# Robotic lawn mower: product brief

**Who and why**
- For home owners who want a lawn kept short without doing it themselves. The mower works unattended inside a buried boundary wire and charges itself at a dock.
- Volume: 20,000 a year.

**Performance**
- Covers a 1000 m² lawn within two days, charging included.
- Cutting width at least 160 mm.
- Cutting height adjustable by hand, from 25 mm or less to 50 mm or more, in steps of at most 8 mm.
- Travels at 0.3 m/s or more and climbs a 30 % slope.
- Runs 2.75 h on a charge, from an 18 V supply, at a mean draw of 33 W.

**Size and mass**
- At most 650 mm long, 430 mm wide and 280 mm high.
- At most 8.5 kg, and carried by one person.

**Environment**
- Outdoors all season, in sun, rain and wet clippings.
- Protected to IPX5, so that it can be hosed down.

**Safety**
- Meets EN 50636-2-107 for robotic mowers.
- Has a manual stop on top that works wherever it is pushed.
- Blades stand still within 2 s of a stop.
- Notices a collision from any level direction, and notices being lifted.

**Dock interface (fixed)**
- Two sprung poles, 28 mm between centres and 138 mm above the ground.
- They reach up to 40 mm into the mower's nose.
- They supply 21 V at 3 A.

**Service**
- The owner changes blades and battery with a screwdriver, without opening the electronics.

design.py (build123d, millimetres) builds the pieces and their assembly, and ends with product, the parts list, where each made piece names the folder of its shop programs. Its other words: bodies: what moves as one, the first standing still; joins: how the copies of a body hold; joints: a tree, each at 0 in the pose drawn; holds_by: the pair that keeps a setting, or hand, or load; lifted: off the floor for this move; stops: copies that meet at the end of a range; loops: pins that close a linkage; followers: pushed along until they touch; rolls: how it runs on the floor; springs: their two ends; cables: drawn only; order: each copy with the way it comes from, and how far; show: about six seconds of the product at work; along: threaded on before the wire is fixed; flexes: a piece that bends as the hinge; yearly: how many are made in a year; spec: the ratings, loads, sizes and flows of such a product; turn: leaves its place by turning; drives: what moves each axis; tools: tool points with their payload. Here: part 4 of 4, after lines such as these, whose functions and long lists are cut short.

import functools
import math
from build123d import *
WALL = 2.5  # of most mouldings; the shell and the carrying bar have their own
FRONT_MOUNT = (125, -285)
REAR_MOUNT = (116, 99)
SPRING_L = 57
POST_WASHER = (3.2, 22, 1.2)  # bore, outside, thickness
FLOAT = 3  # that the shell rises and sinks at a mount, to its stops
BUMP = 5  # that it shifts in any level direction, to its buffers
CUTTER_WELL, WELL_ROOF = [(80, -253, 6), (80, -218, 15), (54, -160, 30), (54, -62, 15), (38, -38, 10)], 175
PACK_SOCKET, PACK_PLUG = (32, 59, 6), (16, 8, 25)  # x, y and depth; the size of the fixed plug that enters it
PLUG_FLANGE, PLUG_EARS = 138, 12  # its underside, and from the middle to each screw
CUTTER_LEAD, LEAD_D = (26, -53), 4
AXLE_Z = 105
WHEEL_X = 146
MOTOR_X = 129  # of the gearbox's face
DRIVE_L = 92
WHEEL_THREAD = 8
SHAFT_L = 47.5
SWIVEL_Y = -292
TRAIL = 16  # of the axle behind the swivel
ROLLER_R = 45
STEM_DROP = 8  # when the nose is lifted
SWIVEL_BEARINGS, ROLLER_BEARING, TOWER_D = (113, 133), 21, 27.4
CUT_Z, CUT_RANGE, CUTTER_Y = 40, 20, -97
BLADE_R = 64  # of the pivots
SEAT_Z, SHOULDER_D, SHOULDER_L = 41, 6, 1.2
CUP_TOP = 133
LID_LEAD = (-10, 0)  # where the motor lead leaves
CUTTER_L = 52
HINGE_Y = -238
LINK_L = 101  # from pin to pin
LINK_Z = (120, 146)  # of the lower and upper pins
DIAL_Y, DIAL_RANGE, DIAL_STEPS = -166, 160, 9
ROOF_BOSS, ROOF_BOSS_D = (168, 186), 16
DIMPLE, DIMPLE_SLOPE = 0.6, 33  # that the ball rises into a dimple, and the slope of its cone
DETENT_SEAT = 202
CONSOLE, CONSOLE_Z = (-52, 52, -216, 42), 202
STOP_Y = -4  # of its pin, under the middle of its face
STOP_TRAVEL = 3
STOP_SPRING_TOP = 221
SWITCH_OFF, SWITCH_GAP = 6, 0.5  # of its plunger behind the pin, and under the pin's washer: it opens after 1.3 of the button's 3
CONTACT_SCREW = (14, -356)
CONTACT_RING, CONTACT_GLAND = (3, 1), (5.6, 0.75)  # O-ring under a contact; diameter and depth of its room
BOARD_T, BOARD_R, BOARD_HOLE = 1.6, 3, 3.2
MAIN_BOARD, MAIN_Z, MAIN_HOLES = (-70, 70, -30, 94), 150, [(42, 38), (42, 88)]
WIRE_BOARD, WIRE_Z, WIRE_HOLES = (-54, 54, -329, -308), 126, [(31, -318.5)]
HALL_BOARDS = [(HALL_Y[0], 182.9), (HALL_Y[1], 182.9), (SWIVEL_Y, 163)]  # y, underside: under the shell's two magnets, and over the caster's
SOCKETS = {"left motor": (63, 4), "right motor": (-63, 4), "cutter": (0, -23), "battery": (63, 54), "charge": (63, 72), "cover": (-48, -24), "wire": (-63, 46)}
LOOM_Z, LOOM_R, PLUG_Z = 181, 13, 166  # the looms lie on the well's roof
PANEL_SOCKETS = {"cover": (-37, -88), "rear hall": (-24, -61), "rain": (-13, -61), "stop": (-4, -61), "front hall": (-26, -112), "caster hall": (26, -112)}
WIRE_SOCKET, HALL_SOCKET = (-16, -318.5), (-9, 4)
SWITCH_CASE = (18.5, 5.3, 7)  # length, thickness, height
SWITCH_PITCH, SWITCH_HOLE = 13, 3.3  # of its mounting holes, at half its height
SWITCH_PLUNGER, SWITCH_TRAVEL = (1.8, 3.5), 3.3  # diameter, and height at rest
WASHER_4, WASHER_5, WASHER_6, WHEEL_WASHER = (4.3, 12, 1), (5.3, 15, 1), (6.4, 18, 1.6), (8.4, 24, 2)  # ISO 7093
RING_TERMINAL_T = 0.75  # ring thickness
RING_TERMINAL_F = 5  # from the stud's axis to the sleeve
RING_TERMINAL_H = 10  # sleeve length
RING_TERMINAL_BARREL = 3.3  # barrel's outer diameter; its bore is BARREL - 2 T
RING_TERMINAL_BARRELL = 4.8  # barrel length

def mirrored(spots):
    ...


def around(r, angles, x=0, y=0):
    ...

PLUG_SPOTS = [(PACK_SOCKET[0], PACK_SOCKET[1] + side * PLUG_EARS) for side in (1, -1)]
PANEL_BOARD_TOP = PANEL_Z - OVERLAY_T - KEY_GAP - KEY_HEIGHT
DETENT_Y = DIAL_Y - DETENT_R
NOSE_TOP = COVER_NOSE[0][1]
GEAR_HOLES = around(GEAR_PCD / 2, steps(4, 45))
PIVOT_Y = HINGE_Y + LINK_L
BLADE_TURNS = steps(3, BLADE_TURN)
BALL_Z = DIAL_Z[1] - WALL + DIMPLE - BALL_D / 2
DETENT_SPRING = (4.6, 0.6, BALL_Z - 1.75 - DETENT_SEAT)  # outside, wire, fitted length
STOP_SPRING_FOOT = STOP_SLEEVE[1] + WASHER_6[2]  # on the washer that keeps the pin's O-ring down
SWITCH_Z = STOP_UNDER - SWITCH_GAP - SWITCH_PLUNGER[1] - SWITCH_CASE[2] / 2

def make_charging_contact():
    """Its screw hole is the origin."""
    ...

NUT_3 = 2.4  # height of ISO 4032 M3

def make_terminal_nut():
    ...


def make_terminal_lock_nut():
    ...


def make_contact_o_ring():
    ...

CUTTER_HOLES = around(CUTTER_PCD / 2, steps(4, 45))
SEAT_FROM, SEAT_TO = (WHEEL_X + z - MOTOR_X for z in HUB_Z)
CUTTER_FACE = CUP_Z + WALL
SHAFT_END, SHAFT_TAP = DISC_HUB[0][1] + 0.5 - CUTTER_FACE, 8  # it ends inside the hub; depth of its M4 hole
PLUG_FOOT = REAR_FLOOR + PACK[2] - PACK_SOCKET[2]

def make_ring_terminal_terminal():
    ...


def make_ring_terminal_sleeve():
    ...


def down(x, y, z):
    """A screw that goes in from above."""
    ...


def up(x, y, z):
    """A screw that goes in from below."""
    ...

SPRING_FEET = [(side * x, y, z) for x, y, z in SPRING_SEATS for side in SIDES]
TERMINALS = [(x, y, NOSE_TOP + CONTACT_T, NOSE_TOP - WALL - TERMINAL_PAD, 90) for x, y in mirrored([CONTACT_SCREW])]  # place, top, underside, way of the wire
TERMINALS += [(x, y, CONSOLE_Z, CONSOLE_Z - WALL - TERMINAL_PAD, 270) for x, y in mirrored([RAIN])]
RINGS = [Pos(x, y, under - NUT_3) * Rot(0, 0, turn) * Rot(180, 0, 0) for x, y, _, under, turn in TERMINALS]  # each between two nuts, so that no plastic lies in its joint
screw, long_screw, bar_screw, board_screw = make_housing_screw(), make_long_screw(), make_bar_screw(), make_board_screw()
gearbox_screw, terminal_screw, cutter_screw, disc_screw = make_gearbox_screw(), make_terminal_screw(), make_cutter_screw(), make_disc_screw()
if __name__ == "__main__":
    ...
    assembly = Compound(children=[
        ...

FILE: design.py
        *[down(x, y, PLUG_FLANGE + WALL) * board_screw for x, y in PLUG_SPOTS],  # Board screw
        *[Pos(x, y, NOSE_TOP) * make_charging_contact() for x, y in mirrored([CONTACT_SCREW])],  # Charging contact
        *[Pos(x, y, NOSE_TOP - CONTACT_GLAND[1] / 2) * make_contact_o_ring() for x, y in mirrored([CONTACT_SCREW])],  # Contact O-ring
        *[down(x, y, top) * terminal_screw for x, y, top, _, _ in TERMINALS],  # Terminal screw
        *[place * make_ring_terminal_terminal() for place in RINGS],  # Ring terminal
        *[place * make_ring_terminal_sleeve() for place in RINGS],  # Ring terminal sleeve
        *[up(x, y, under) * make_terminal_nut() for x, y, _, under, _ in TERMINALS],  # Terminal nut
        *[up(x, y, under - NUT_3 - RING_TERMINAL_T) * make_terminal_lock_nut() for x, y, _, under, _ in TERMINALS],  # Terminal lock nut
    ])


def made(name, material, finish, **more):
    return {name: {"folder": name.lower().replace(" ", "_"), "material": material, "finish": finish, **more}}


def bought(name, what, **more):
    return {name: {"bought": what, **more}}


def copies(name, *numbers):
    """Copies by their numbers; a pair is a run from one to the other."""
    return [f"{name}-{k}" for n in numbers for k in (range(n[0], n[1] + 1) if isinstance(n, tuple) else [n])]


def tapped(d, pitch, spots, z0, z1):
    return [{"male": False, "d": d, "pitch": pitch, "from": [x, y, z0], "to": [x, y, z1]} for x, y in spots]


def special_screw(name, what, d, pitch, length, grams, plain=0, finish="stainless steel"):
    return bought(name, what, material="stainless steel", finish=finish, grams=grams, threads=[{"male": True, "d": d, "pitch": pitch, "from": [0, 0, -plain], "to": [0, 0, -length]}])


def large_washer(name, thread, size):
    bore, outside, thick = size
    grams = round(math.pi / 4 * (outside ** 2 - bore ** 2) * thick * 0.0079, 1)
    return bought(name, f"large or penny washer M{thread}, {outside} x {thick}, stainless steel", material="stainless steel", finish="stainless steel", grams=grams)


def put(names, way=None, travel=30, **more):
    return {"put": [names] if isinstance(names, str) else names, **({"from": way, "travel": travel} if way else {}), **more}


def group(name, *steps_):
    return {"group": name, "steps": list(steps_)}


ABOVE, BELOW, LEFT, RIGHT, AHEAD, BEHIND = [0, 0, 1], [0, 0, -1], [1, 0, 0], [-1, 0, 0], [0, -1, 0], [0, 1, 0]
GREY, BLACK, RED = "#454647 plastic", "#232425 plastic", "#e2281f plastic"
WHEEL_MOTOR = "brushless planetary gear motor 42 mm, 18 V 20 W, 150:1, 35 rpm, 2.5 N m, Hall sensors, lead with 8-way plug"
CUTTER_MOTOR = ("brushless motor 54 mm, 18 V 40 W, 2800 rpm, 0.135 N m, Hall sensors, sealed ball bearings, cross-drilled shaft with an M4 end hole, "
                "lead with two cable entries and a 2 x 4 Micro-Fit plug")
CASTER_BEARING = "sealed ball bearing 608-2RS, 8 x 22 x 7"
MICROSWITCH = "sealed long-stroke microswitch 18.5 x 5.3 x 7, break contact, 2 A, opens at 0.8 of 3.3, lead with 2-way plug"
AXLE_CAP, RING_TERMINAL = "push-on axle cap 8 mm, domed, steel", "crimp ring terminal M3, red, 0.5-1.5 mm2"
SWING, ROCK = math.degrees(math.asin(CUT_RANGE / LINK_L)), math.degrees(FLOAT / (REAR_MOUNT[1] - FRONT_MOUNT[1] + POST_WASHER[1] / 2))


def caster_bearing(k):
    return [f"Caster bearing outer ring-{k}", f"Caster bearing inner ring-{k}"]


def drive_steps(k, out, into):
    return [
        group(f"drive {k}", put(f"Axle housing-{k}"), put([f"Axle bearing outer ring-{k}", f"Axle bearing inner ring-{k}"], into, 40), put(f"Axle O-ring-{k}", into, 40),
              put([f"Wheel motor-{k}", f"Wheel motor shaft-{k}"], into, 90),  # a tube through the empty seal seat backs the inner ring
              put(copies("Gearbox screw", (4 * k - 3, 4 * k)), out), put(f"Shaft seal-{k}", out, 45)),  # greased, over a sleeve that covers thread, flats and shoulder
        put(f"@drive {k}", out, 130), put(copies("Long screw", (4 * k + 11, 4 * k + 14)), out)]


def wheel_steps(k, out, into):
    return [group(f"wheel {k}", put(f"Wheel-{k}"), put(f"Tyre-{k}", into, 50)),  # the tyre is moulded on, not pushed on
            put(f"Wheel driver-{k}", out), put(f"@wheel {k}", out, 50), put(f"Wheel washer-{k}", out), put(f"Wheel nut-{k}", out), put(f"Hub cap-{k}", out)]


def mount_steps(k):
    """A mount is built on the bench, where each end of its spring is wound on behind the barbs."""
    cap = f"Front mount cap-{k}" if k < 3 else f"Rear mount post-{k - 2}"
    return group(f"mount {k}", put(f"Mount foot-{k}"), put(f"Mount spring-{k}", ABOVE, 70), put(f"Mount boot-{k}", ABOVE, 70), put(cap, ABOVE),
                 put(f"Mount washer-{k}", ABOVE, 60), put(f"Lid screw-{k + 6}", ABOVE, 60))


def via(x, y, z, way, body="chassis"):
    return [body, [x, y, z], way]


def cable(d, cores, finish, *through):
    return {"d": d, "cores": cores, "finish": f"{finish} plastic", "through": list(through)}


def socket(name, dy=0, way=BELOW):
    """Down into a plug on the main board, or up out of it."""
    x, y = SOCKETS[name]
    return [via(x, y + dy, z, way) for z in (MAIN_Z + BOARD_T, PLUG_Z)[::way[2]]]


def over_edge(name, z):
    """From under the main board, round its edge, to a socket at that side."""
    x, y = SOCKETS[name]
    side = math.copysign(1, x)
    return [via(x + side * LOOM_R, y, z, [side, 0, 0]), via(x + side * 2 * LOOM_R, y, z + LOOM_R, ABOVE), via(x + side * 2 * LOOM_R, y, PLUG_Z, ABOVE),
            via(x + side * LOOM_R, y, PLUG_Z + LOOM_R, [-side, 0, 0]), *socket(name)]


def over_roof(x, y0, y1):
    return [via(x, y0, LOOM_Z, BEHIND), via(x, y1, LOOM_Z, BEHIND)]


def panel_socket(name, way, dx=0):
    """Into a plug under the panel board."""
    x, y = PANEL_SOCKETS[name]
    return [via(x + dx - 6 * way[0], y - 6 * way[1], PANEL_LEAD_Z, way), via(x + dx, y, PANEL_LEAD_Z, way)]


def hall_lead(k, *through):
    (y, z), (x, dy) = HALL_BOARDS[k], HALL_SOCKET
    return cable(2.5, 4, "grey", *(via(x, y + dy + run, z + BOARD_T + 2, BEHIND) for run in (0, 5)), *through)


def ring_lead(k):
    """Where the wire leaves a ring terminal's barrel and sleeve."""
    spots = [(RINGS[k] * Pos(RING_TERMINAL_F + run, 0, RING_TERMINAL_BARREL / 2)).position for run in (RING_TERMINAL_BARRELL - 0.8, RING_TERMINAL_H + 2)]
    return [via(*spot, list((spots[1] - spots[0]).normalized())) for spot in spots]


def wheel_lead(side, name):
    x, z = MOTOR_X - DRIVE_L, AXLE_Z + 15
    return cable(LEAD_D, 8, "black", via(side * x, 0, AXLE_Z, [-side, 0, 0]), via(side * (x - 15), 0, z, ABOVE), via(side * x, 0, z + 15, [side, 0, 0]), *over_edge(name, z + 15))


LID_AT, PANEL_LEAD_Z = (LID_LEAD[0], CUTTER_Y + LID_LEAD[1]), PANEL_BOARD_TOP - BOARD_T - 2.6
PLUG_LEAD_Z, SWITCH_FOOT = PLUG_FOOT + PACK_PLUG[2] - 3, SWITCH_Z - SWITCH_CASE[2] / 2

# Rails:   VBAT   18 V (21 V full), 10 A, from the pack through F1. Switched off, the mower draws nothing from it
#          VMOT   18 V, 10 A, from VBAT through the 16 A stop relay K1 and a transistor that fills the bridges' capacitors with about 1 A once the contact has closed
#          +5V    1 A, from the step-down converter U5, behind the main switch, a transistor that the power key or the dock turns on and U4 holds: relay coil, motor Hall sensors
#          +3V3   0.5 A, from U6: controller and radio U4, tilt sensor and gyro U7, stop latch U8, and the panel, Hall and boundary boards
# Charge:  21 V, 3 A from the nose contacts through F2 and two transistors back to back. U4 turns them on between 0 and 45 C of the pack, and off once the current in their shunt has tailed away.
# Motors:  the wheels (1.1 A, 2.7 peak) hang on the bridges U1 and U2 (2.8 A, 5.6 peak, limited to 2.75), the cutter (2.6 A, 5.2 peak) on U3 (0.1 ohm, 8 A peak, limited to 5.5; it loses 1 W),
#          by 8-core leads (3 phases of 0.5 mm2, 3 Hall signals and their supply). Braking is electrical; there is no fan: the bridges' slugs lie on the ground plane.
# Stop:    the stop switch is shut at rest and feeds K1's coil. Pressing it drops K1, which parts VMOT from the pack and lays it on a 2.2 ohm brake resistor, and clears the latch U8,
#          which only the START key sets again. The coil also needs a pulse train from U4, so lift, tilt or a halted program drop K1 too. U4 reads K1's contact back before each start.
#          Once the resistor has drawn VMOT down to about 3 V, three transistors short the cutter's phases until K1 pulls in again; the disc stands within 2 s.
# Sensors: three-axis Hall sensors under the shell's two magnets tell a bump and its direction (level shift) from a lift (rise), and a third sees the caster drop; at a bump K1 stays in.
#          A lift by the carrying bar shows as pitch on U7 with the load gone from both wheel shunts. The boundary board has its own cable; Hall boards, rain electrodes and stop switch
#          plug into the panel board, from which one 12-core lead with a service loop reaches the main board.
CABLES = [
    cable(4, 3, "red", via(PACK_SOCKET[0] + PACK_PLUG[0] / 2, PACK_SOCKET[1], PLUG_LEAD_Z, LEFT), *over_edge("battery", PLUG_LEAD_Z)),  # plus, minus, thermistor
    wheel_lead(1, "left motor"), wheel_lead(-1, "right motor"),
    cable(LEAD_D, 8, "black", via(*LID_AT, CUTTER_FACE + CUTTER_L, ABOVE, "carrier"), via(*LID_AT, CUP_TOP + 4, ABOVE, "carrier"),  # its loop in the well is 150 long, and needs 90 at the lowest cut
          via(-10, -111, 151, AHEAD, "carrier"), via(8, -128, 152, LEFT, "carrier"), via(38, -98, 155, BEHIND), via(CUTTER_LEAD[0], -67, 159.5, BEHIND),
          via(*CUTTER_LEAD, WELL_ROOF - 2, ABOVE), via(*CUTTER_LEAD, WELL_ROOF + 4, ABOVE), via(17, -42.5, 193, [-26, 30, 0]), via(9, -33.5, 193, [-26, 30, 0]), via(*SOCKETS["cutter"], 179, BELOW), *socket("cutter")),
    *[cable(2, 1, colour, *ring_lead(k), via(x - 22, -316, 150, [1, 0.8, 0.3]), via(x - 4, -290, 163, [0.25, 1, 0.55]), *over_roof(x, -252, 40), via(57 - 2 * k, 62 + 4 * k, 176, [1, 1, -0.6]), *socket("charge", dy=4 * k - 2))
      for k, (x, colour) in enumerate(((48, "red"), (44, "black")))],  # they lie loose, and let the cover rise by 180
    cable(3, 4, "grey", via(*WIRE_SOCKET, WIRE_Z + BOARD_T, ABOVE), via(*WIRE_SOCKET, 138, ABOVE), via(-36, -295, 162, [-0.5, 1, 0.55]), *over_roof(-47, -252, 10),
          via(-58, 32, 180, [-1, 1.5, -0.2]), *socket("wire")),
    cable(5, 12, "white", *socket("cover", way=ABOVE), via(-67, -24, 185, RIGHT), via(-86, -24, PLUG_Z, BELOW), via(-86, -54, 134, AHEAD), via(-84, -128, 134, AHEAD),  # 335 long: the cover can lie beside the tub
          via(-78, -150, 156, ABOVE), via(-74, -126, 179, BEHIND), via(-72, -108, 182, [0, 1, 0.2]), via(-54, PANEL_SOCKETS["cover"][1], 187.5, [1, 0, 0.27]), *panel_socket("cover", LEFT)),
    hall_lead(0, via(-26, -180, 186, BEHIND), *panel_socket("front hall", BEHIND)),
    hall_lead(1, via(-19, 103, 185, [-1, 0, -0.1]), via(-33, 90, 185, AHEAD), via(-33, -20, 186, AHEAD), *panel_socket("rear hall", AHEAD)),
    hall_lead(2, via(10, -268, 175, [1, 0.45, 0.5]), via(31, -248, 182, BEHIND), via(30, -180, 185, BEHIND), *panel_socket("caster hall", BEHIND)),
    cable(2.2, 2, "yellow", via(-SWITCH_PITCH / 2, STOP_Y + SWITCH_OFF, SWITCH_FOOT, BELOW), via(-SWITCH_PITCH / 2, STOP_Y - 2, SWITCH_FOOT - 8, AHEAD), via(-8, -28, 181, [0, -1, 0.9]), *panel_socket("stop", AHEAD)),
    *[cable(1.3, 1, "blue", *ring_lead(2 + k), *[via(0, 9, 193, RIGHT)] * (k == 0), via(-12 - 2 * k, STOP_Y, 193, AHEAD), *panel_socket("rain", AHEAD, 0.7 - 1.4 * k)) for k in (0, 1)],
]

product = {
    "name": "YATO robotic lawn mower",
    "yearly": 20000,
    "pieces": {
        **made("Shell", "ASA", GREY), **made("Nose frame", "ASA", RED),
        **made("Front mount cap", "PA6-GF30", BLACK), **made("Rear mount post", "PA6-GF30", BLACK), **made("Mount foot", "acetal (POM)", BLACK),
        **made("Mount spring", "stainless steel 304", "stainless steel"), **made("Mount boot", "rubber EPDM", "black rubber"),
        **made("Tub", "ABS", BLACK), **made("Cover", "ASA", BLACK), **made("Front plate", "ABS", BLACK), **made("Hinge cover", "PP", BLACK), **made("Nose block", "ABS", BLACK),
        **made("Battery hatch", "ABS", BLACK), **made("Hatch gasket", "foam", "black foam"), **made("Battery pad", "foam", "black foam"),
        **made("Carrying bar", "PP-GF30", BLACK), **made("Axle housing", "PA6-GF30", BLACK),
        **made("Wheel", "PP", RED), **made("Tyre", "TPE", "black rubber"), **made("Hub cap", "PP", "#333435 plastic"), **made("Wheel driver", "sintered stainless steel", "steel"),
        **made("Caster stem", "structural steel S355", "zinc steel"), **made("Wide roller half", "PP", BLACK), **made("Narrow roller half", "PP", BLACK),
        **made("Link bracket", "PA6-GF30", BLACK), **made("Upper link", "PA6-GF30", BLACK), **made("Lower link", "PA6-GF30", BLACK),
        **made("Link pin", "cold-heading steel C10C", "zinc steel"), **made("Motor cup", "PA6-GF30", BLACK), **made("Motor lid", "PA6-GF30", BLACK),
        **made("Guard", "PP", "#333435 plastic"), **made("Disc", "PA6-GF30", GREY), **made("Blade", "stainless steel 420", "stainless steel"),

        **made("Disc hub", "aluminium 6061-T6", "aluminium"),
        **made("Height cam", "acetal (POM)", "white plastic"), **made("Dial shaft", "stainless steel 303", "stainless steel"), **made("Dial", "ASA", BLACK),
        **made("Detent spring", "stainless steel 304", "stainless steel"), **made("Stop button", "ASA", RED), **made("Stop spring", "stainless steel 304", "stainless steel"),
        **made("Stop pin", "stainless steel 304", "stainless steel"), **made("Switch holder", "acetal (POM)", BLACK), **made("Overlay", "PET", "#17191a translucent plastic"), **made("Charging contact", "phosphor bronze", "nickel"),
        **made("Main board", "FR4", "green"), **made("Panel board", "FR4", "green"), **made("Boundary board", "FR4", "green"), **made("Hall board", "FR4", "green"),
        **bought("Wheel motor", WHEEL_MOTOR, material="steel and zinc", finish="steel", grams=520, threads=tapped(3, 0.5, GEAR_HOLES, 0, -8)),
        **bought("Wheel motor shaft", WHEEL_MOTOR, material="stainless steel", finish="steel", grams=48,
                 threads=[{"male": True, "d": WHEEL_THREAD, "pitch": 1.25, "from": [0, 0, SEAT_TO], "to": [0, 0, SHAFT_L]}]),
        **bought("Cutter motor", CUTTER_MOTOR, material="steel and copper", finish="zinc steel", grams=440, threads=tapped(4, 0.7, CUTTER_HOLES, 0, 9)),
        **bought("Cutter motor shaft", CUTTER_MOTOR, material="stainless steel", finish="steel", grams=26, threads=tapped(4, 0.7, [(0, 0)], SHAFT_END, SHAFT_END + SHAFT_TAP)),
        **bought("Drive pin", "slotted spring pin ISO8752 3 x 14, stainless", material="stainless spring steel", finish="stainless steel", grams=0.5),
        **bought("Battery", "lithium-ion battery pack 5S2P 18650, 18 V 5 Ah 90 Wh, with protection board, thermistor and 3-way socket", material="cells in ABS", finish="#2b4f9e plastic", grams=540),
        **bought("Battery plug", "keyed 3-way blind-mating battery plug with flange, right-angled, 15 A, lead with 3-way plug", material="PA6 and brass", finish="yellow plastic", grams=6),
        **bought("Stop switch", MICROSWITCH, material="pbt", finish="black plastic", grams=1.3), **bought("Stop switch plunger", MICROSWITCH, material="acetal", finish="white plastic", grams=0.02),
        **bought("Axle bearing outer ring", "BEARING 6901"), **bought("Axle bearing inner ring", "BEARING 6901"),
        **bought("Caster bearing outer ring", CASTER_BEARING, material="steel", finish="steel", grams=8.5), **bought("Caster bearing inner ring", CASTER_BEARING, material="steel", finish="steel", grams=3.5),
        **bought("Shaft seal", "rotary shaft seal 12 x 22 x 7, type A, nbr", material="rubber NBR", finish="black rubber", grams=4),
        **bought("Axle O-ring", "ORING 44x2"), **bought("Lid O-ring", "ORING 57x2"), **bought("Motor O-ring", "ORING 50x1.5"),
        **bought("Stem O-ring", "ORING 7.8x1.5"), **bought("Stop O-ring", "ORING 6x1.5"), **bought("Dial O-ring", "ORING 14x2"), **bought("Contact O-ring", "ORING 3x1"),
        **bought("Tower cap", "push-on end cap 27 x 25, EPDM", material="rubber EPDM", finish="black rubber", grams=3.9),
        **bought("Buffer", "push-on buffer cap 20 x 7, wall 3, EPDM", material="rubber EPDM", finish="black rubber", grams=3.9),
        **bought("Vent patch", "self-adhesive acoustic vent 14 mm, membrane on a polyester carrier, IP67", material="PET", finish="white plastic", grams=0.05),
        **bought("Seal cord", "EPDM sponge cord 4 mm, joined to a ring", material="foam", finish="white foam", grams=8),
        **bought("Lid grommet", "sealing cable entry for a 25 mm hole and a 2.5 mm wall, bore 3.3 for a 4 mm lead, IP67", material="rubber EPDM", finish="black rubber", grams=4),
        **bought("Roof grommet", "sealing cable entry for a 20 mm hole and a 2.5 mm wall, bore 3.3 for a 4 mm lead, IP67", material="rubber EPDM", finish="black rubber", grams=2.7),
        **bought("Axle cap", AXLE_CAP, material="zinc steel", finish="black paint", grams=1.28), **bought("Axle cap washer", AXLE_CAP, material="spring steel", finish="zinc steel", grams=0.24),
        **bought("Magnet", "MAGNET 10x3"), **bought("Detent ball", "BALL 5", material="stainless steel"), **bought("Insert", "INSERT M4x8"),
        **bought("Housing screw", "TAPPING 3.9x13", finish="stainless steel"), **bought("Long screw", "TAPPING 3.9x16", finish="stainless steel"),
        **bought("Bar screw", "TAPPING 3.9x22", finish="stainless steel"), **bought("Board screw", "TAPPING 2.9x8", finish="stainless steel"),
        **bought("Lid screw", "TAPPING 2.9x9.5", finish="stainless steel"), **bought("Switch screw", "TAPPING 2.9x13", finish="stainless steel"),
        **special_screw("Gearbox screw", "self-sealing pan head screw M3 x 8, with O-ring under the head and locking patch", 3, 0.5, 8, 0.8),
        **special_screw("Terminal screw", "self-sealing pan head screw M3 x 12, with O-ring under the head", 3, 0.5, 12, 1),
        **special_screw("Cutter screw", "pan head screw M4 x 10 with locking patch", 4, 0.7, 10, 1.9), **special_screw("Disc screw", "pan head screw M4 x 8 with locking patch", 4, 0.7, 8, 1.7),
        **special_screw("Blade screw", "mower blade screw M4 x 10 with 6 x 1.2 shoulder and locking patch", 4, 0.7, 10, 1.9, SHOULDER_L, "blackened steel"),
        **bought("Wheel nut", "ISO7040 M8"), **bought("Terminal nut", "ISO4032 M3", finish="stainless steel"), **bought("Terminal lock nut", "ISO10511 M3", finish="stainless steel"),
        **bought("Dial washer", "ISO7089 M8", finish="stainless steel"),
        **bought("Wheel washer", "large or penny washer ISO7093 M8, 24 x 2, zinc steel", material="zinc steel", finish="zinc steel", grams=6.2),
        **large_washer("Cutter washer", 4, WASHER_4), **large_washer("Stop washer", 5, WASHER_5), **large_washer("Seat washer", 6, WASHER_6), **large_washer("Mount washer", 3, POST_WASHER),
        **bought("Dial clip", "DIN6799 12", finish="stainless steel"), **bought("Stem clip", "DIN6799 7", finish="stainless steel"), **bought("Pin clip", "DIN6799 4", finish="stainless steel"),
        **bought("Ring terminal", RING_TERMINAL, material="copper, tinned", finish="tin", grams=0.42), **bought("Ring terminal sleeve", RING_TERMINAL, material="pvc", finish="red plastic", grams=0.08),
    },
    "bodies": {
        "chassis": ["Tub-1"],
        "shell": ["Shell-1", "Nose frame-1", *copies("Magnet", 1, 2), *copies("Front mount cap", 1, 2), *copies("Rear mount post", 1, 2), *copies("Housing screw", (1, 10))],
        **{f"{side} wheel": [f"{name}-{k}" for name in ("Wheel", "Tyre", "Hub cap", "Wheel driver", "Wheel motor shaft", "Axle bearing inner ring", "Wheel washer", "Wheel nut")]
           for k, side in ((1, "left"), (2, "right"))},
        "swivel": copies("Caster bearing inner ring", 1, 2),
        "caster": ["Caster stem-1", "Axle cap-1", "Axle cap washer-1", "Magnet-3", *copies("Stem clip", (1, 3)), *copies("Caster bearing inner ring", 3, 4)],
        "roller": ["Wide roller half-1", "Narrow roller half-1", *copies("Caster bearing outer ring", 3, 4)],
        "upper link": ["Upper link-1"],
        "lower link": ["Lower link-1"],
        "carrier": ["Motor cup-1", "Motor lid-1", "Lid O-ring-1", "Motor O-ring-1", "Lid grommet-1", "Cutter motor-1", "Guard-1", *copies("Cutter screw", (1, 4)), *copies("Lid screw", (1, 4)),
                    *copies("Cutter washer", (1, 8)), *copies("Housing screw", (19, 22)), *copies("Link pin", (5, 8)), *copies("Pin clip", (5, 8))],
        "disc": ["Disc-1", "Disc hub-1", "Drive pin-1", "Cutter motor shaft-1", "Cutter washer-9", *copies("Disc screw", (1, 4)), *copies("Insert", (1, 3)), *copies("Blade screw", (1, 3))],
        **{f"blade {k}": [f"Blade-{k}"] for k in (1, 2, 3)},
        "dial": ["Dial-1", "Dial shaft-1", "Height cam-1", "Dial clip-1", *copies("Stem clip", 4, 5)],
        "ball": ["Detent ball-1"],
        "button": ["Stop button-1", "Stop pin-1", "Stop washer-1", "Pin clip-9"],
        "plunger": ["Stop switch plunger-1"],
    },
    "joins": [
        *[[f"Magnet-{k}", seat_, "glue"] for k, seat_ in enumerate(("Shell-1", "Shell-1", "Caster stem-1"), 1)],
        *[[f"Mount foot-{k}", "Tub-1", "snap"] for k in (1, 2, 3, 4)], *[[f"Buffer-{k}", "Cover-1", "press"] for k in (1, 2, 3, 4)],
        *[[f"Mount spring-{k}", f"{other}-{k}", "press"] for k in (1, 2, 3, 4) for other in ("Mount foot", "Mount boot")],  # the end coil grips its spigot, and the boot is stretched on
        ["Mount spring-3", "Rear mount post-1", "press"],
        *[[f"Hinge cover-{k}", "Front plate-1", "snap"] for k in (1, 2)],
        *[[f"{a}-{k}", f"{b}-{k}", "press"] for k in (1, 2) for a, b in (("Axle bearing outer ring", "Axle housing"), ("Shaft seal", "Axle housing"), ("Axle bearing inner ring", "Wheel motor shaft"))],
        *[[f"Caster bearing outer ring-{k + 1}", seat_, "press"] for k, seat_ in enumerate(("Tub-1", "Tub-1", "Wide roller half-1", "Narrow roller half-1"))],
        ["Wide roller half-1", "Narrow roller half-1", "weld"],  # by ultrasound
        ["Axle cap washer-1", "Caster stem-1", "press"],  # its teeth bite into the stem
        *[[f"Insert-{k}", "Disc-1", "press"] for k in (1, 2, 3)],  # knurled, and melted in hot
        *[[f"Tyre-{k}", f"Wheel-{k}", "overmould"] for k in (1, 2)], *[[f"Hub cap-{k}", f"Wheel-{k}", "snap"] for k in (1, 2)],
        ["Stop pin-1", "Stop button-1", "press"], ["Drive pin-1", "Cutter motor shaft-1", "press"], ["Tower cap-1", "Tub-1", "press"],
        ["Overlay-1", "Cover-1", "glue"], ["Vent patch-1", "Cover-1", "glue"], ["Battery pad-1", "Tub-1", "glue"], ["Hatch gasket-1", "Battery hatch-1", "glue"],
        ["Lid grommet-1", "Motor lid-1", "snap"], ["Roof grommet-1", "Tub-1", "snap"],
    ],
    "joints": [
        {"name": "left wheel", "type": "hinge", "on": "chassis", "moves": "left wheel", "at": [WHEEL_X, 0, AXLE_Z], "axis": LEFT},
        {"name": "right wheel", "type": "hinge", "on": "chassis", "moves": "right wheel", "at": [-WHEEL_X, 0, AXLE_Z], "axis": LEFT},
        {"name": "caster swivel", "type": "hinge", "on": "chassis", "moves": "swivel", "at": [0, SWIVEL_Y, SWIVEL_BEARINGS[0]], "axis": ABOVE},
        {"name": "caster drop", "type": "slide", "on": "swivel", "moves": "caster", "at": [0, SWIVEL_Y, SWIVEL_BEARINGS[0]], "axis": BELOW, "range": [0, STEM_DROP], "lifted": True},
        {"name": "caster roll", "type": "hinge", "on": "caster", "moves": "roller", "at": [0, SWIVEL_Y + TRAIL, ROLLER_R], "axis": LEFT},
        {"name": "height dial", "type": "hinge", "on": "chassis", "moves": "dial", "at": [0, DIAL_Y, ROOF_BOSS[1]], "axis": BELOW, "range": [-DIAL_RANGE, DIAL_RANGE], "holds_by": ["Detent ball-1", "Dial-1"]},
        {"name": "detent", "type": "slide", "on": "chassis", "moves": "ball", "at": [0, DETENT_Y, BALL_Z], "axis": BELOW, "range": [0, DIMPLE + 0.1]},
        {"name": "cutter float", "type": "hinge", "on": "chassis", "moves": "upper link", "at": [0, HINGE_Y, LINK_Z[1]], "axis": LEFT, "range": [-SWING, SWING]},
        {"name": "lower link", "type": "hinge", "on": "chassis", "moves": "lower link", "at": [0, HINGE_Y, LINK_Z[0]], "axis": LEFT},
        {"name": "carrier", "type": "hinge", "on": "upper link", "moves": "carrier", "at": [0, PIVOT_Y, LINK_Z[1]], "axis": LEFT},
        {"name": "cutter", "type": "hinge", "on": "carrier", "moves": "disc", "at": [0, CUTTER_Y, CUTTER_FACE], "axis": ABOVE},
        *[{"name": f"blade {k + 1}", "type": "hinge", "on": "disc", "moves": f"blade {k + 1}", "at": [x, y, CUT_Z], "axis": ABOVE} for k, (x, y) in enumerate(around(BLADE_R, BLADE_TURNS, 0, CUTTER_Y))],
        {"name": "stop button", "type": "slide", "on": "chassis", "moves": "button", "at": [0, STOP_Y, CONSOLE_Z], "axis": BELOW, "range": [0, STOP_TRAVEL]},
        {"name": "stop switch", "type": "slide", "on": "chassis", "moves": "plunger", "at": [0, STOP_Y + SWITCH_OFF, SWITCH_Z], "axis": BELOW, "range": [0, SWITCH_TRAVEL]},
        {"name": "shell float", "type": "turn-slide", "on": "chassis", "moves": "shell", "at": [*REAR_MOUNT, SPRING_FEET[2][2] + SPRING_L], "axis": BEHIND, "about": LEFT,
         "range": {"slide": [-BUMP, BUMP], "turn": [-ROCK, ROCK]}, "flexes": "Mount spring-3"},
    ],
    "loops": [{"between": ["lower link", "carrier"], "at": [0, PIVOT_Y, LINK_Z[0]], "axis": LEFT}],
    "followers": [{"joint": "cutter float", "between": ["Upper link-1", "Height cam-1"], "toward": -1},
                  {"joint": "detent", "between": ["Detent ball-1", "Dial-1"], "toward": -1},
                  {"joint": "stop switch", "between": ["Stop switch plunger-1", "Stop washer-1"], "toward": -1}],
    "stops": [{"joint": "height dial", "at": a, "between": ["Dial-1", "Cover-1"]} for a in (-DIAL_RANGE, DIAL_RANGE)]
    + [{"joint": "stop button", "at": 0, "between": ["Stop washer-1", "Cover-1"]}, {"joint": "stop button", "at": STOP_TRAVEL, "between": ["Stop button-1", "Cover-1"]}]
    + [{"joint": "caster drop", "at": at, "between": [f"Stem clip-{k}", f"Caster bearing inner ring-{k}"]} for k, at in ((1, 0), (2, STEM_DROP))]
    + [{"joint": "shell float.slide", "at": at, "between": ["Shell-1", "Buffer-1"]} for at in (-BUMP, BUMP)]
    + [{"joint": "shell float.turn", "at": at, "between": [other, "Mount washer-1"]} for at, other in ((-ROCK, "Front mount cap-1"), (ROCK, "Shell-1"))],
    "springs": [{"copy": "Stop spring-1", "from": ["chassis", [0, STOP_Y, STOP_SPRING_FOOT]], "to": ["button", [0, STOP_Y, STOP_SPRING_TOP]]},
                {"copy": "Detent spring-1", "from": ["chassis", [0, DETENT_Y, DETENT_SEAT]], "to": ["ball", [0, DETENT_Y, DETENT_SEAT + DETENT_SPRING[2]]]},
                *[{"copy": f"Mount spring-{k + 1}", "from": ["chassis", [x, y, z]], "to": ["shell", [x, y, z + SPRING_L]]} for k, (x, y, z) in enumerate(SPRING_FEET)]],
    "rolls": {"along": AHEAD, "wheels": [["left wheel", "Tyre-1"], ["right wheel", "Tyre-2"], ["caster roll", "Wide roller half-1"]]},
    "drives": [{"joint": "left wheel", "by": ["Wheel motor-1", "Wheel motor shaft-1"], "rated": 2.5, "peak": 6, "speed": 210},
               {"joint": "right wheel", "by": ["Wheel motor-2", "Wheel motor shaft-2"], "rated": 2.5, "peak": 6, "speed": 210},
               {"joint": "cutter", "by": ["Cutter motor-1", "Cutter motor shaft-1"], "rated": 0.135, "peak": 0.27, "speed": 2800 * 6}],
    "tools": [{"on": "Disc-1", "at": [0, CUTTER_Y, CUT_Z], "payload_kg": 0}],
    "cables": CABLES,
    "order": [
        put("Tub-1"), put(caster_bearing(1), BELOW), put(caster_bearing(2), ABOVE), put("Battery pad-1", BELOW, 60),
        *drive_steps(1, LEFT, RIGHT), *drive_steps(2, RIGHT, LEFT),
        group("lid", put("Motor lid-1"), put("Lid grommet-1", ABOVE)),  # both grommets come on the motor's lead; its plug and the smaller one pass through the lid first
        group("float", put("Motor cup-1"), put("Motor O-ring-1", ABOVE, 80), put(["Cutter motor-1", "Cutter motor shaft-1"], ABOVE, 100), put(copies("Cutter washer", (1, 4)), BELOW),
              put(copies("Cutter screw", (1, 4)), BELOW), put("Drive pin-1", RIGHT, 45), put("Lid O-ring-1", ABOVE), put("@lid", ABOVE, 40),
              put(copies("Lid screw", (1, 4)), ABOVE), put(["Lower link-1", "Upper link-1"], AHEAD),
              put(copies("Link pin", 5, 7), LEFT, 25), put(copies("Link pin", 6, 8), RIGHT, 25), put(copies("Pin clip", (5, 8)), AHEAD, 10),
              put("Link bracket-1", AHEAD), put(copies("Link pin", 1, 3), LEFT, 25), put(copies("Link pin", 2, 4), RIGHT, 25), put(copies("Pin clip", (1, 4)), BEHIND, 10)),
        put("@float", BELOW, 100), put(copies("Long screw", (11, 14)), BELOW, 60), put("Roof grommet-1", BELOW, 140),
        group("cam", put("Dial shaft-1"), put("Height cam-1", BELOW, 60), put("Stem clip-4", RIGHT, 12)),
        put("@cam", BELOW, 150), put("Stem O-ring-1", ABOVE, 35), put("Dial washer-1", ABOVE, 35), put("Stem clip-5", RIGHT, 15),
        group("plate", put("Front plate-1"), put(copies("Hinge cover", 1, 2), BELOW)),
        put("@plate", BELOW), put(copies("Housing screw", 11, 12), BELOW), put("Nose block-1", BELOW), put(copies("Housing screw", 13, 14), BELOW),
        group("roller", put("Wide roller half-1"), put("Narrow roller half-1", RIGHT), put(caster_bearing(3), LEFT), put(caster_bearing(4), RIGHT)),
        group("caster", put("Caster stem-1"), put("Stem clip-1", RIGHT, 15), put("Stem clip-3", BELOW, 15), put("@roller", RIGHT, 70), put(["Axle cap-1", "Axle cap washer-1"], RIGHT)),
        put("@caster", BELOW, 50), put("Stem clip-2", RIGHT, 15), put("Magnet-3", ABOVE), put("Tower cap-1", ABOVE),
        put("Battery plug-1", ABOVE, 60), put(copies("Board screw", 17, 18), ABOVE), put(["Main board-1", "Boundary board-1"], ABOVE, 60), put(copies("Board screw", (11, 16)), ABOVE),
        group("switch", put("Switch holder-1"), put(["Stop switch-1", "Stop switch plunger-1"], AHEAD), put(copies("Switch screw", 1, 2), AHEAD)),
        group("button", put("Stop button-1"), put("Stop pin-1", BELOW)),
        group("cover", put("Cover-1"), put(["Overlay-1", "Stop O-ring-1", "Dial O-ring-1", "Detent spring-1", *copies("Contact O-ring", 1, 2), *copies("Buffer", (1, 4))], ABOVE),
              put(["Seat washer-1", "Detent ball-1", *copies("Charging contact", 1, 2)], ABOVE), put("Dial-1", ABOVE), put("Dial clip-1", RIGHT, 20),
              put("Stop spring-1", ABOVE), put("@button", ABOVE, 70), put(["Stop washer-1", "Vent patch-1"], BELOW, 70), put("Pin clip-9", AHEAD, 10),
              put(copies("Terminal screw", (1, 4)), ABOVE), put(copies("Terminal nut", (1, 4)), BELOW, 70),
              *[put([f"Ring terminal-{k}", f"Ring terminal sleeve-{k}"], BELOW, 70) for k in (1, 2, 3, 4)],
              put(copies("Terminal lock nut", (1, 4)), BELOW, 70), put("@switch", BELOW, 70), put(copies("Lid screw", 5, 6), BELOW, 70),
              put(["Panel board-1", *copies("Hall board", (1, 3))], BELOW, 70), put(copies("Board screw", (1, 10)), BELOW, 70)),
        put("Seal cord-1", ABOVE), put("@cover", ABOVE, 90), put(copies("Long screw", (1, 10)), ABOVE), put("Carrying bar-1", BELOW, 70), put(copies("Bar screw", (1, 4)), ABOVE),
        put("Battery-1", BELOW, 70), group("hatch", put("Battery hatch-1"), put("Hatch gasket-1", ABOVE)), put("@hatch", BELOW), put(copies("Housing screw", (15, 18)), BELOW),
        put("Guard-1", BELOW, 40), put(copies("Cutter washer", (5, 8)), BELOW), put(copies("Housing screw", (19, 22)), BELOW),
        put("Disc hub-1", BELOW), put("Cutter washer-9", BELOW), put("Disc screw-4", BELOW),
        group("disc", put("Disc-1"), put(copies("Insert", (1, 3)), BELOW), put(copies("Blade", (1, 3)), BELOW), put(copies("Blade screw", (1, 3)), BELOW)),
        put("@disc", BELOW), put(copies("Disc screw", (1, 3)), BELOW),
        *wheel_steps(1, LEFT, RIGHT), *wheel_steps(2, RIGHT, LEFT), *[mount_steps(k) for k in (1, 2, 3, 4)],
        group("shell", put("Shell-1"), put(["Nose frame-1", *copies("Magnet", 1, 2)], BELOW, 160), *[put(f"@mount {k}", BELOW, 160) for k in (1, 2, 3, 4)], put(copies("Housing screw", (1, 10)), BELOW, 160)),
        put("@shell", ABOVE, 200),  # a push on each corner clicks its foot into the pocket
    ],
    "show": [{"move": {"height dial": DIAL_RANGE}, "seconds": 0.8}, {"move": {"height dial": -DIAL_RANGE}, "seconds": 1.2},
             {"move": {"roll": 450, "cutter": 2160}, "seconds": 2.2, "steady": True},
             {"move": {"shell float.slide": BUMP}, "seconds": 0.2}, {"move": {"shell float.slide": 0, "caster swivel": 180, "roll": 200, "cutter": 3240}, "seconds": 1.2, "steady": True},
             {"move": {"stop button": STOP_TRAVEL}, "seconds": 0.3}, {"move": {"stop button": 0}, "seconds": 0.3}],
    "spec": {"size": [380, 560, None], "grams": 7400, "volts": 18, "watts": 33, "ip": 5, "run_hours": 2.75},
}
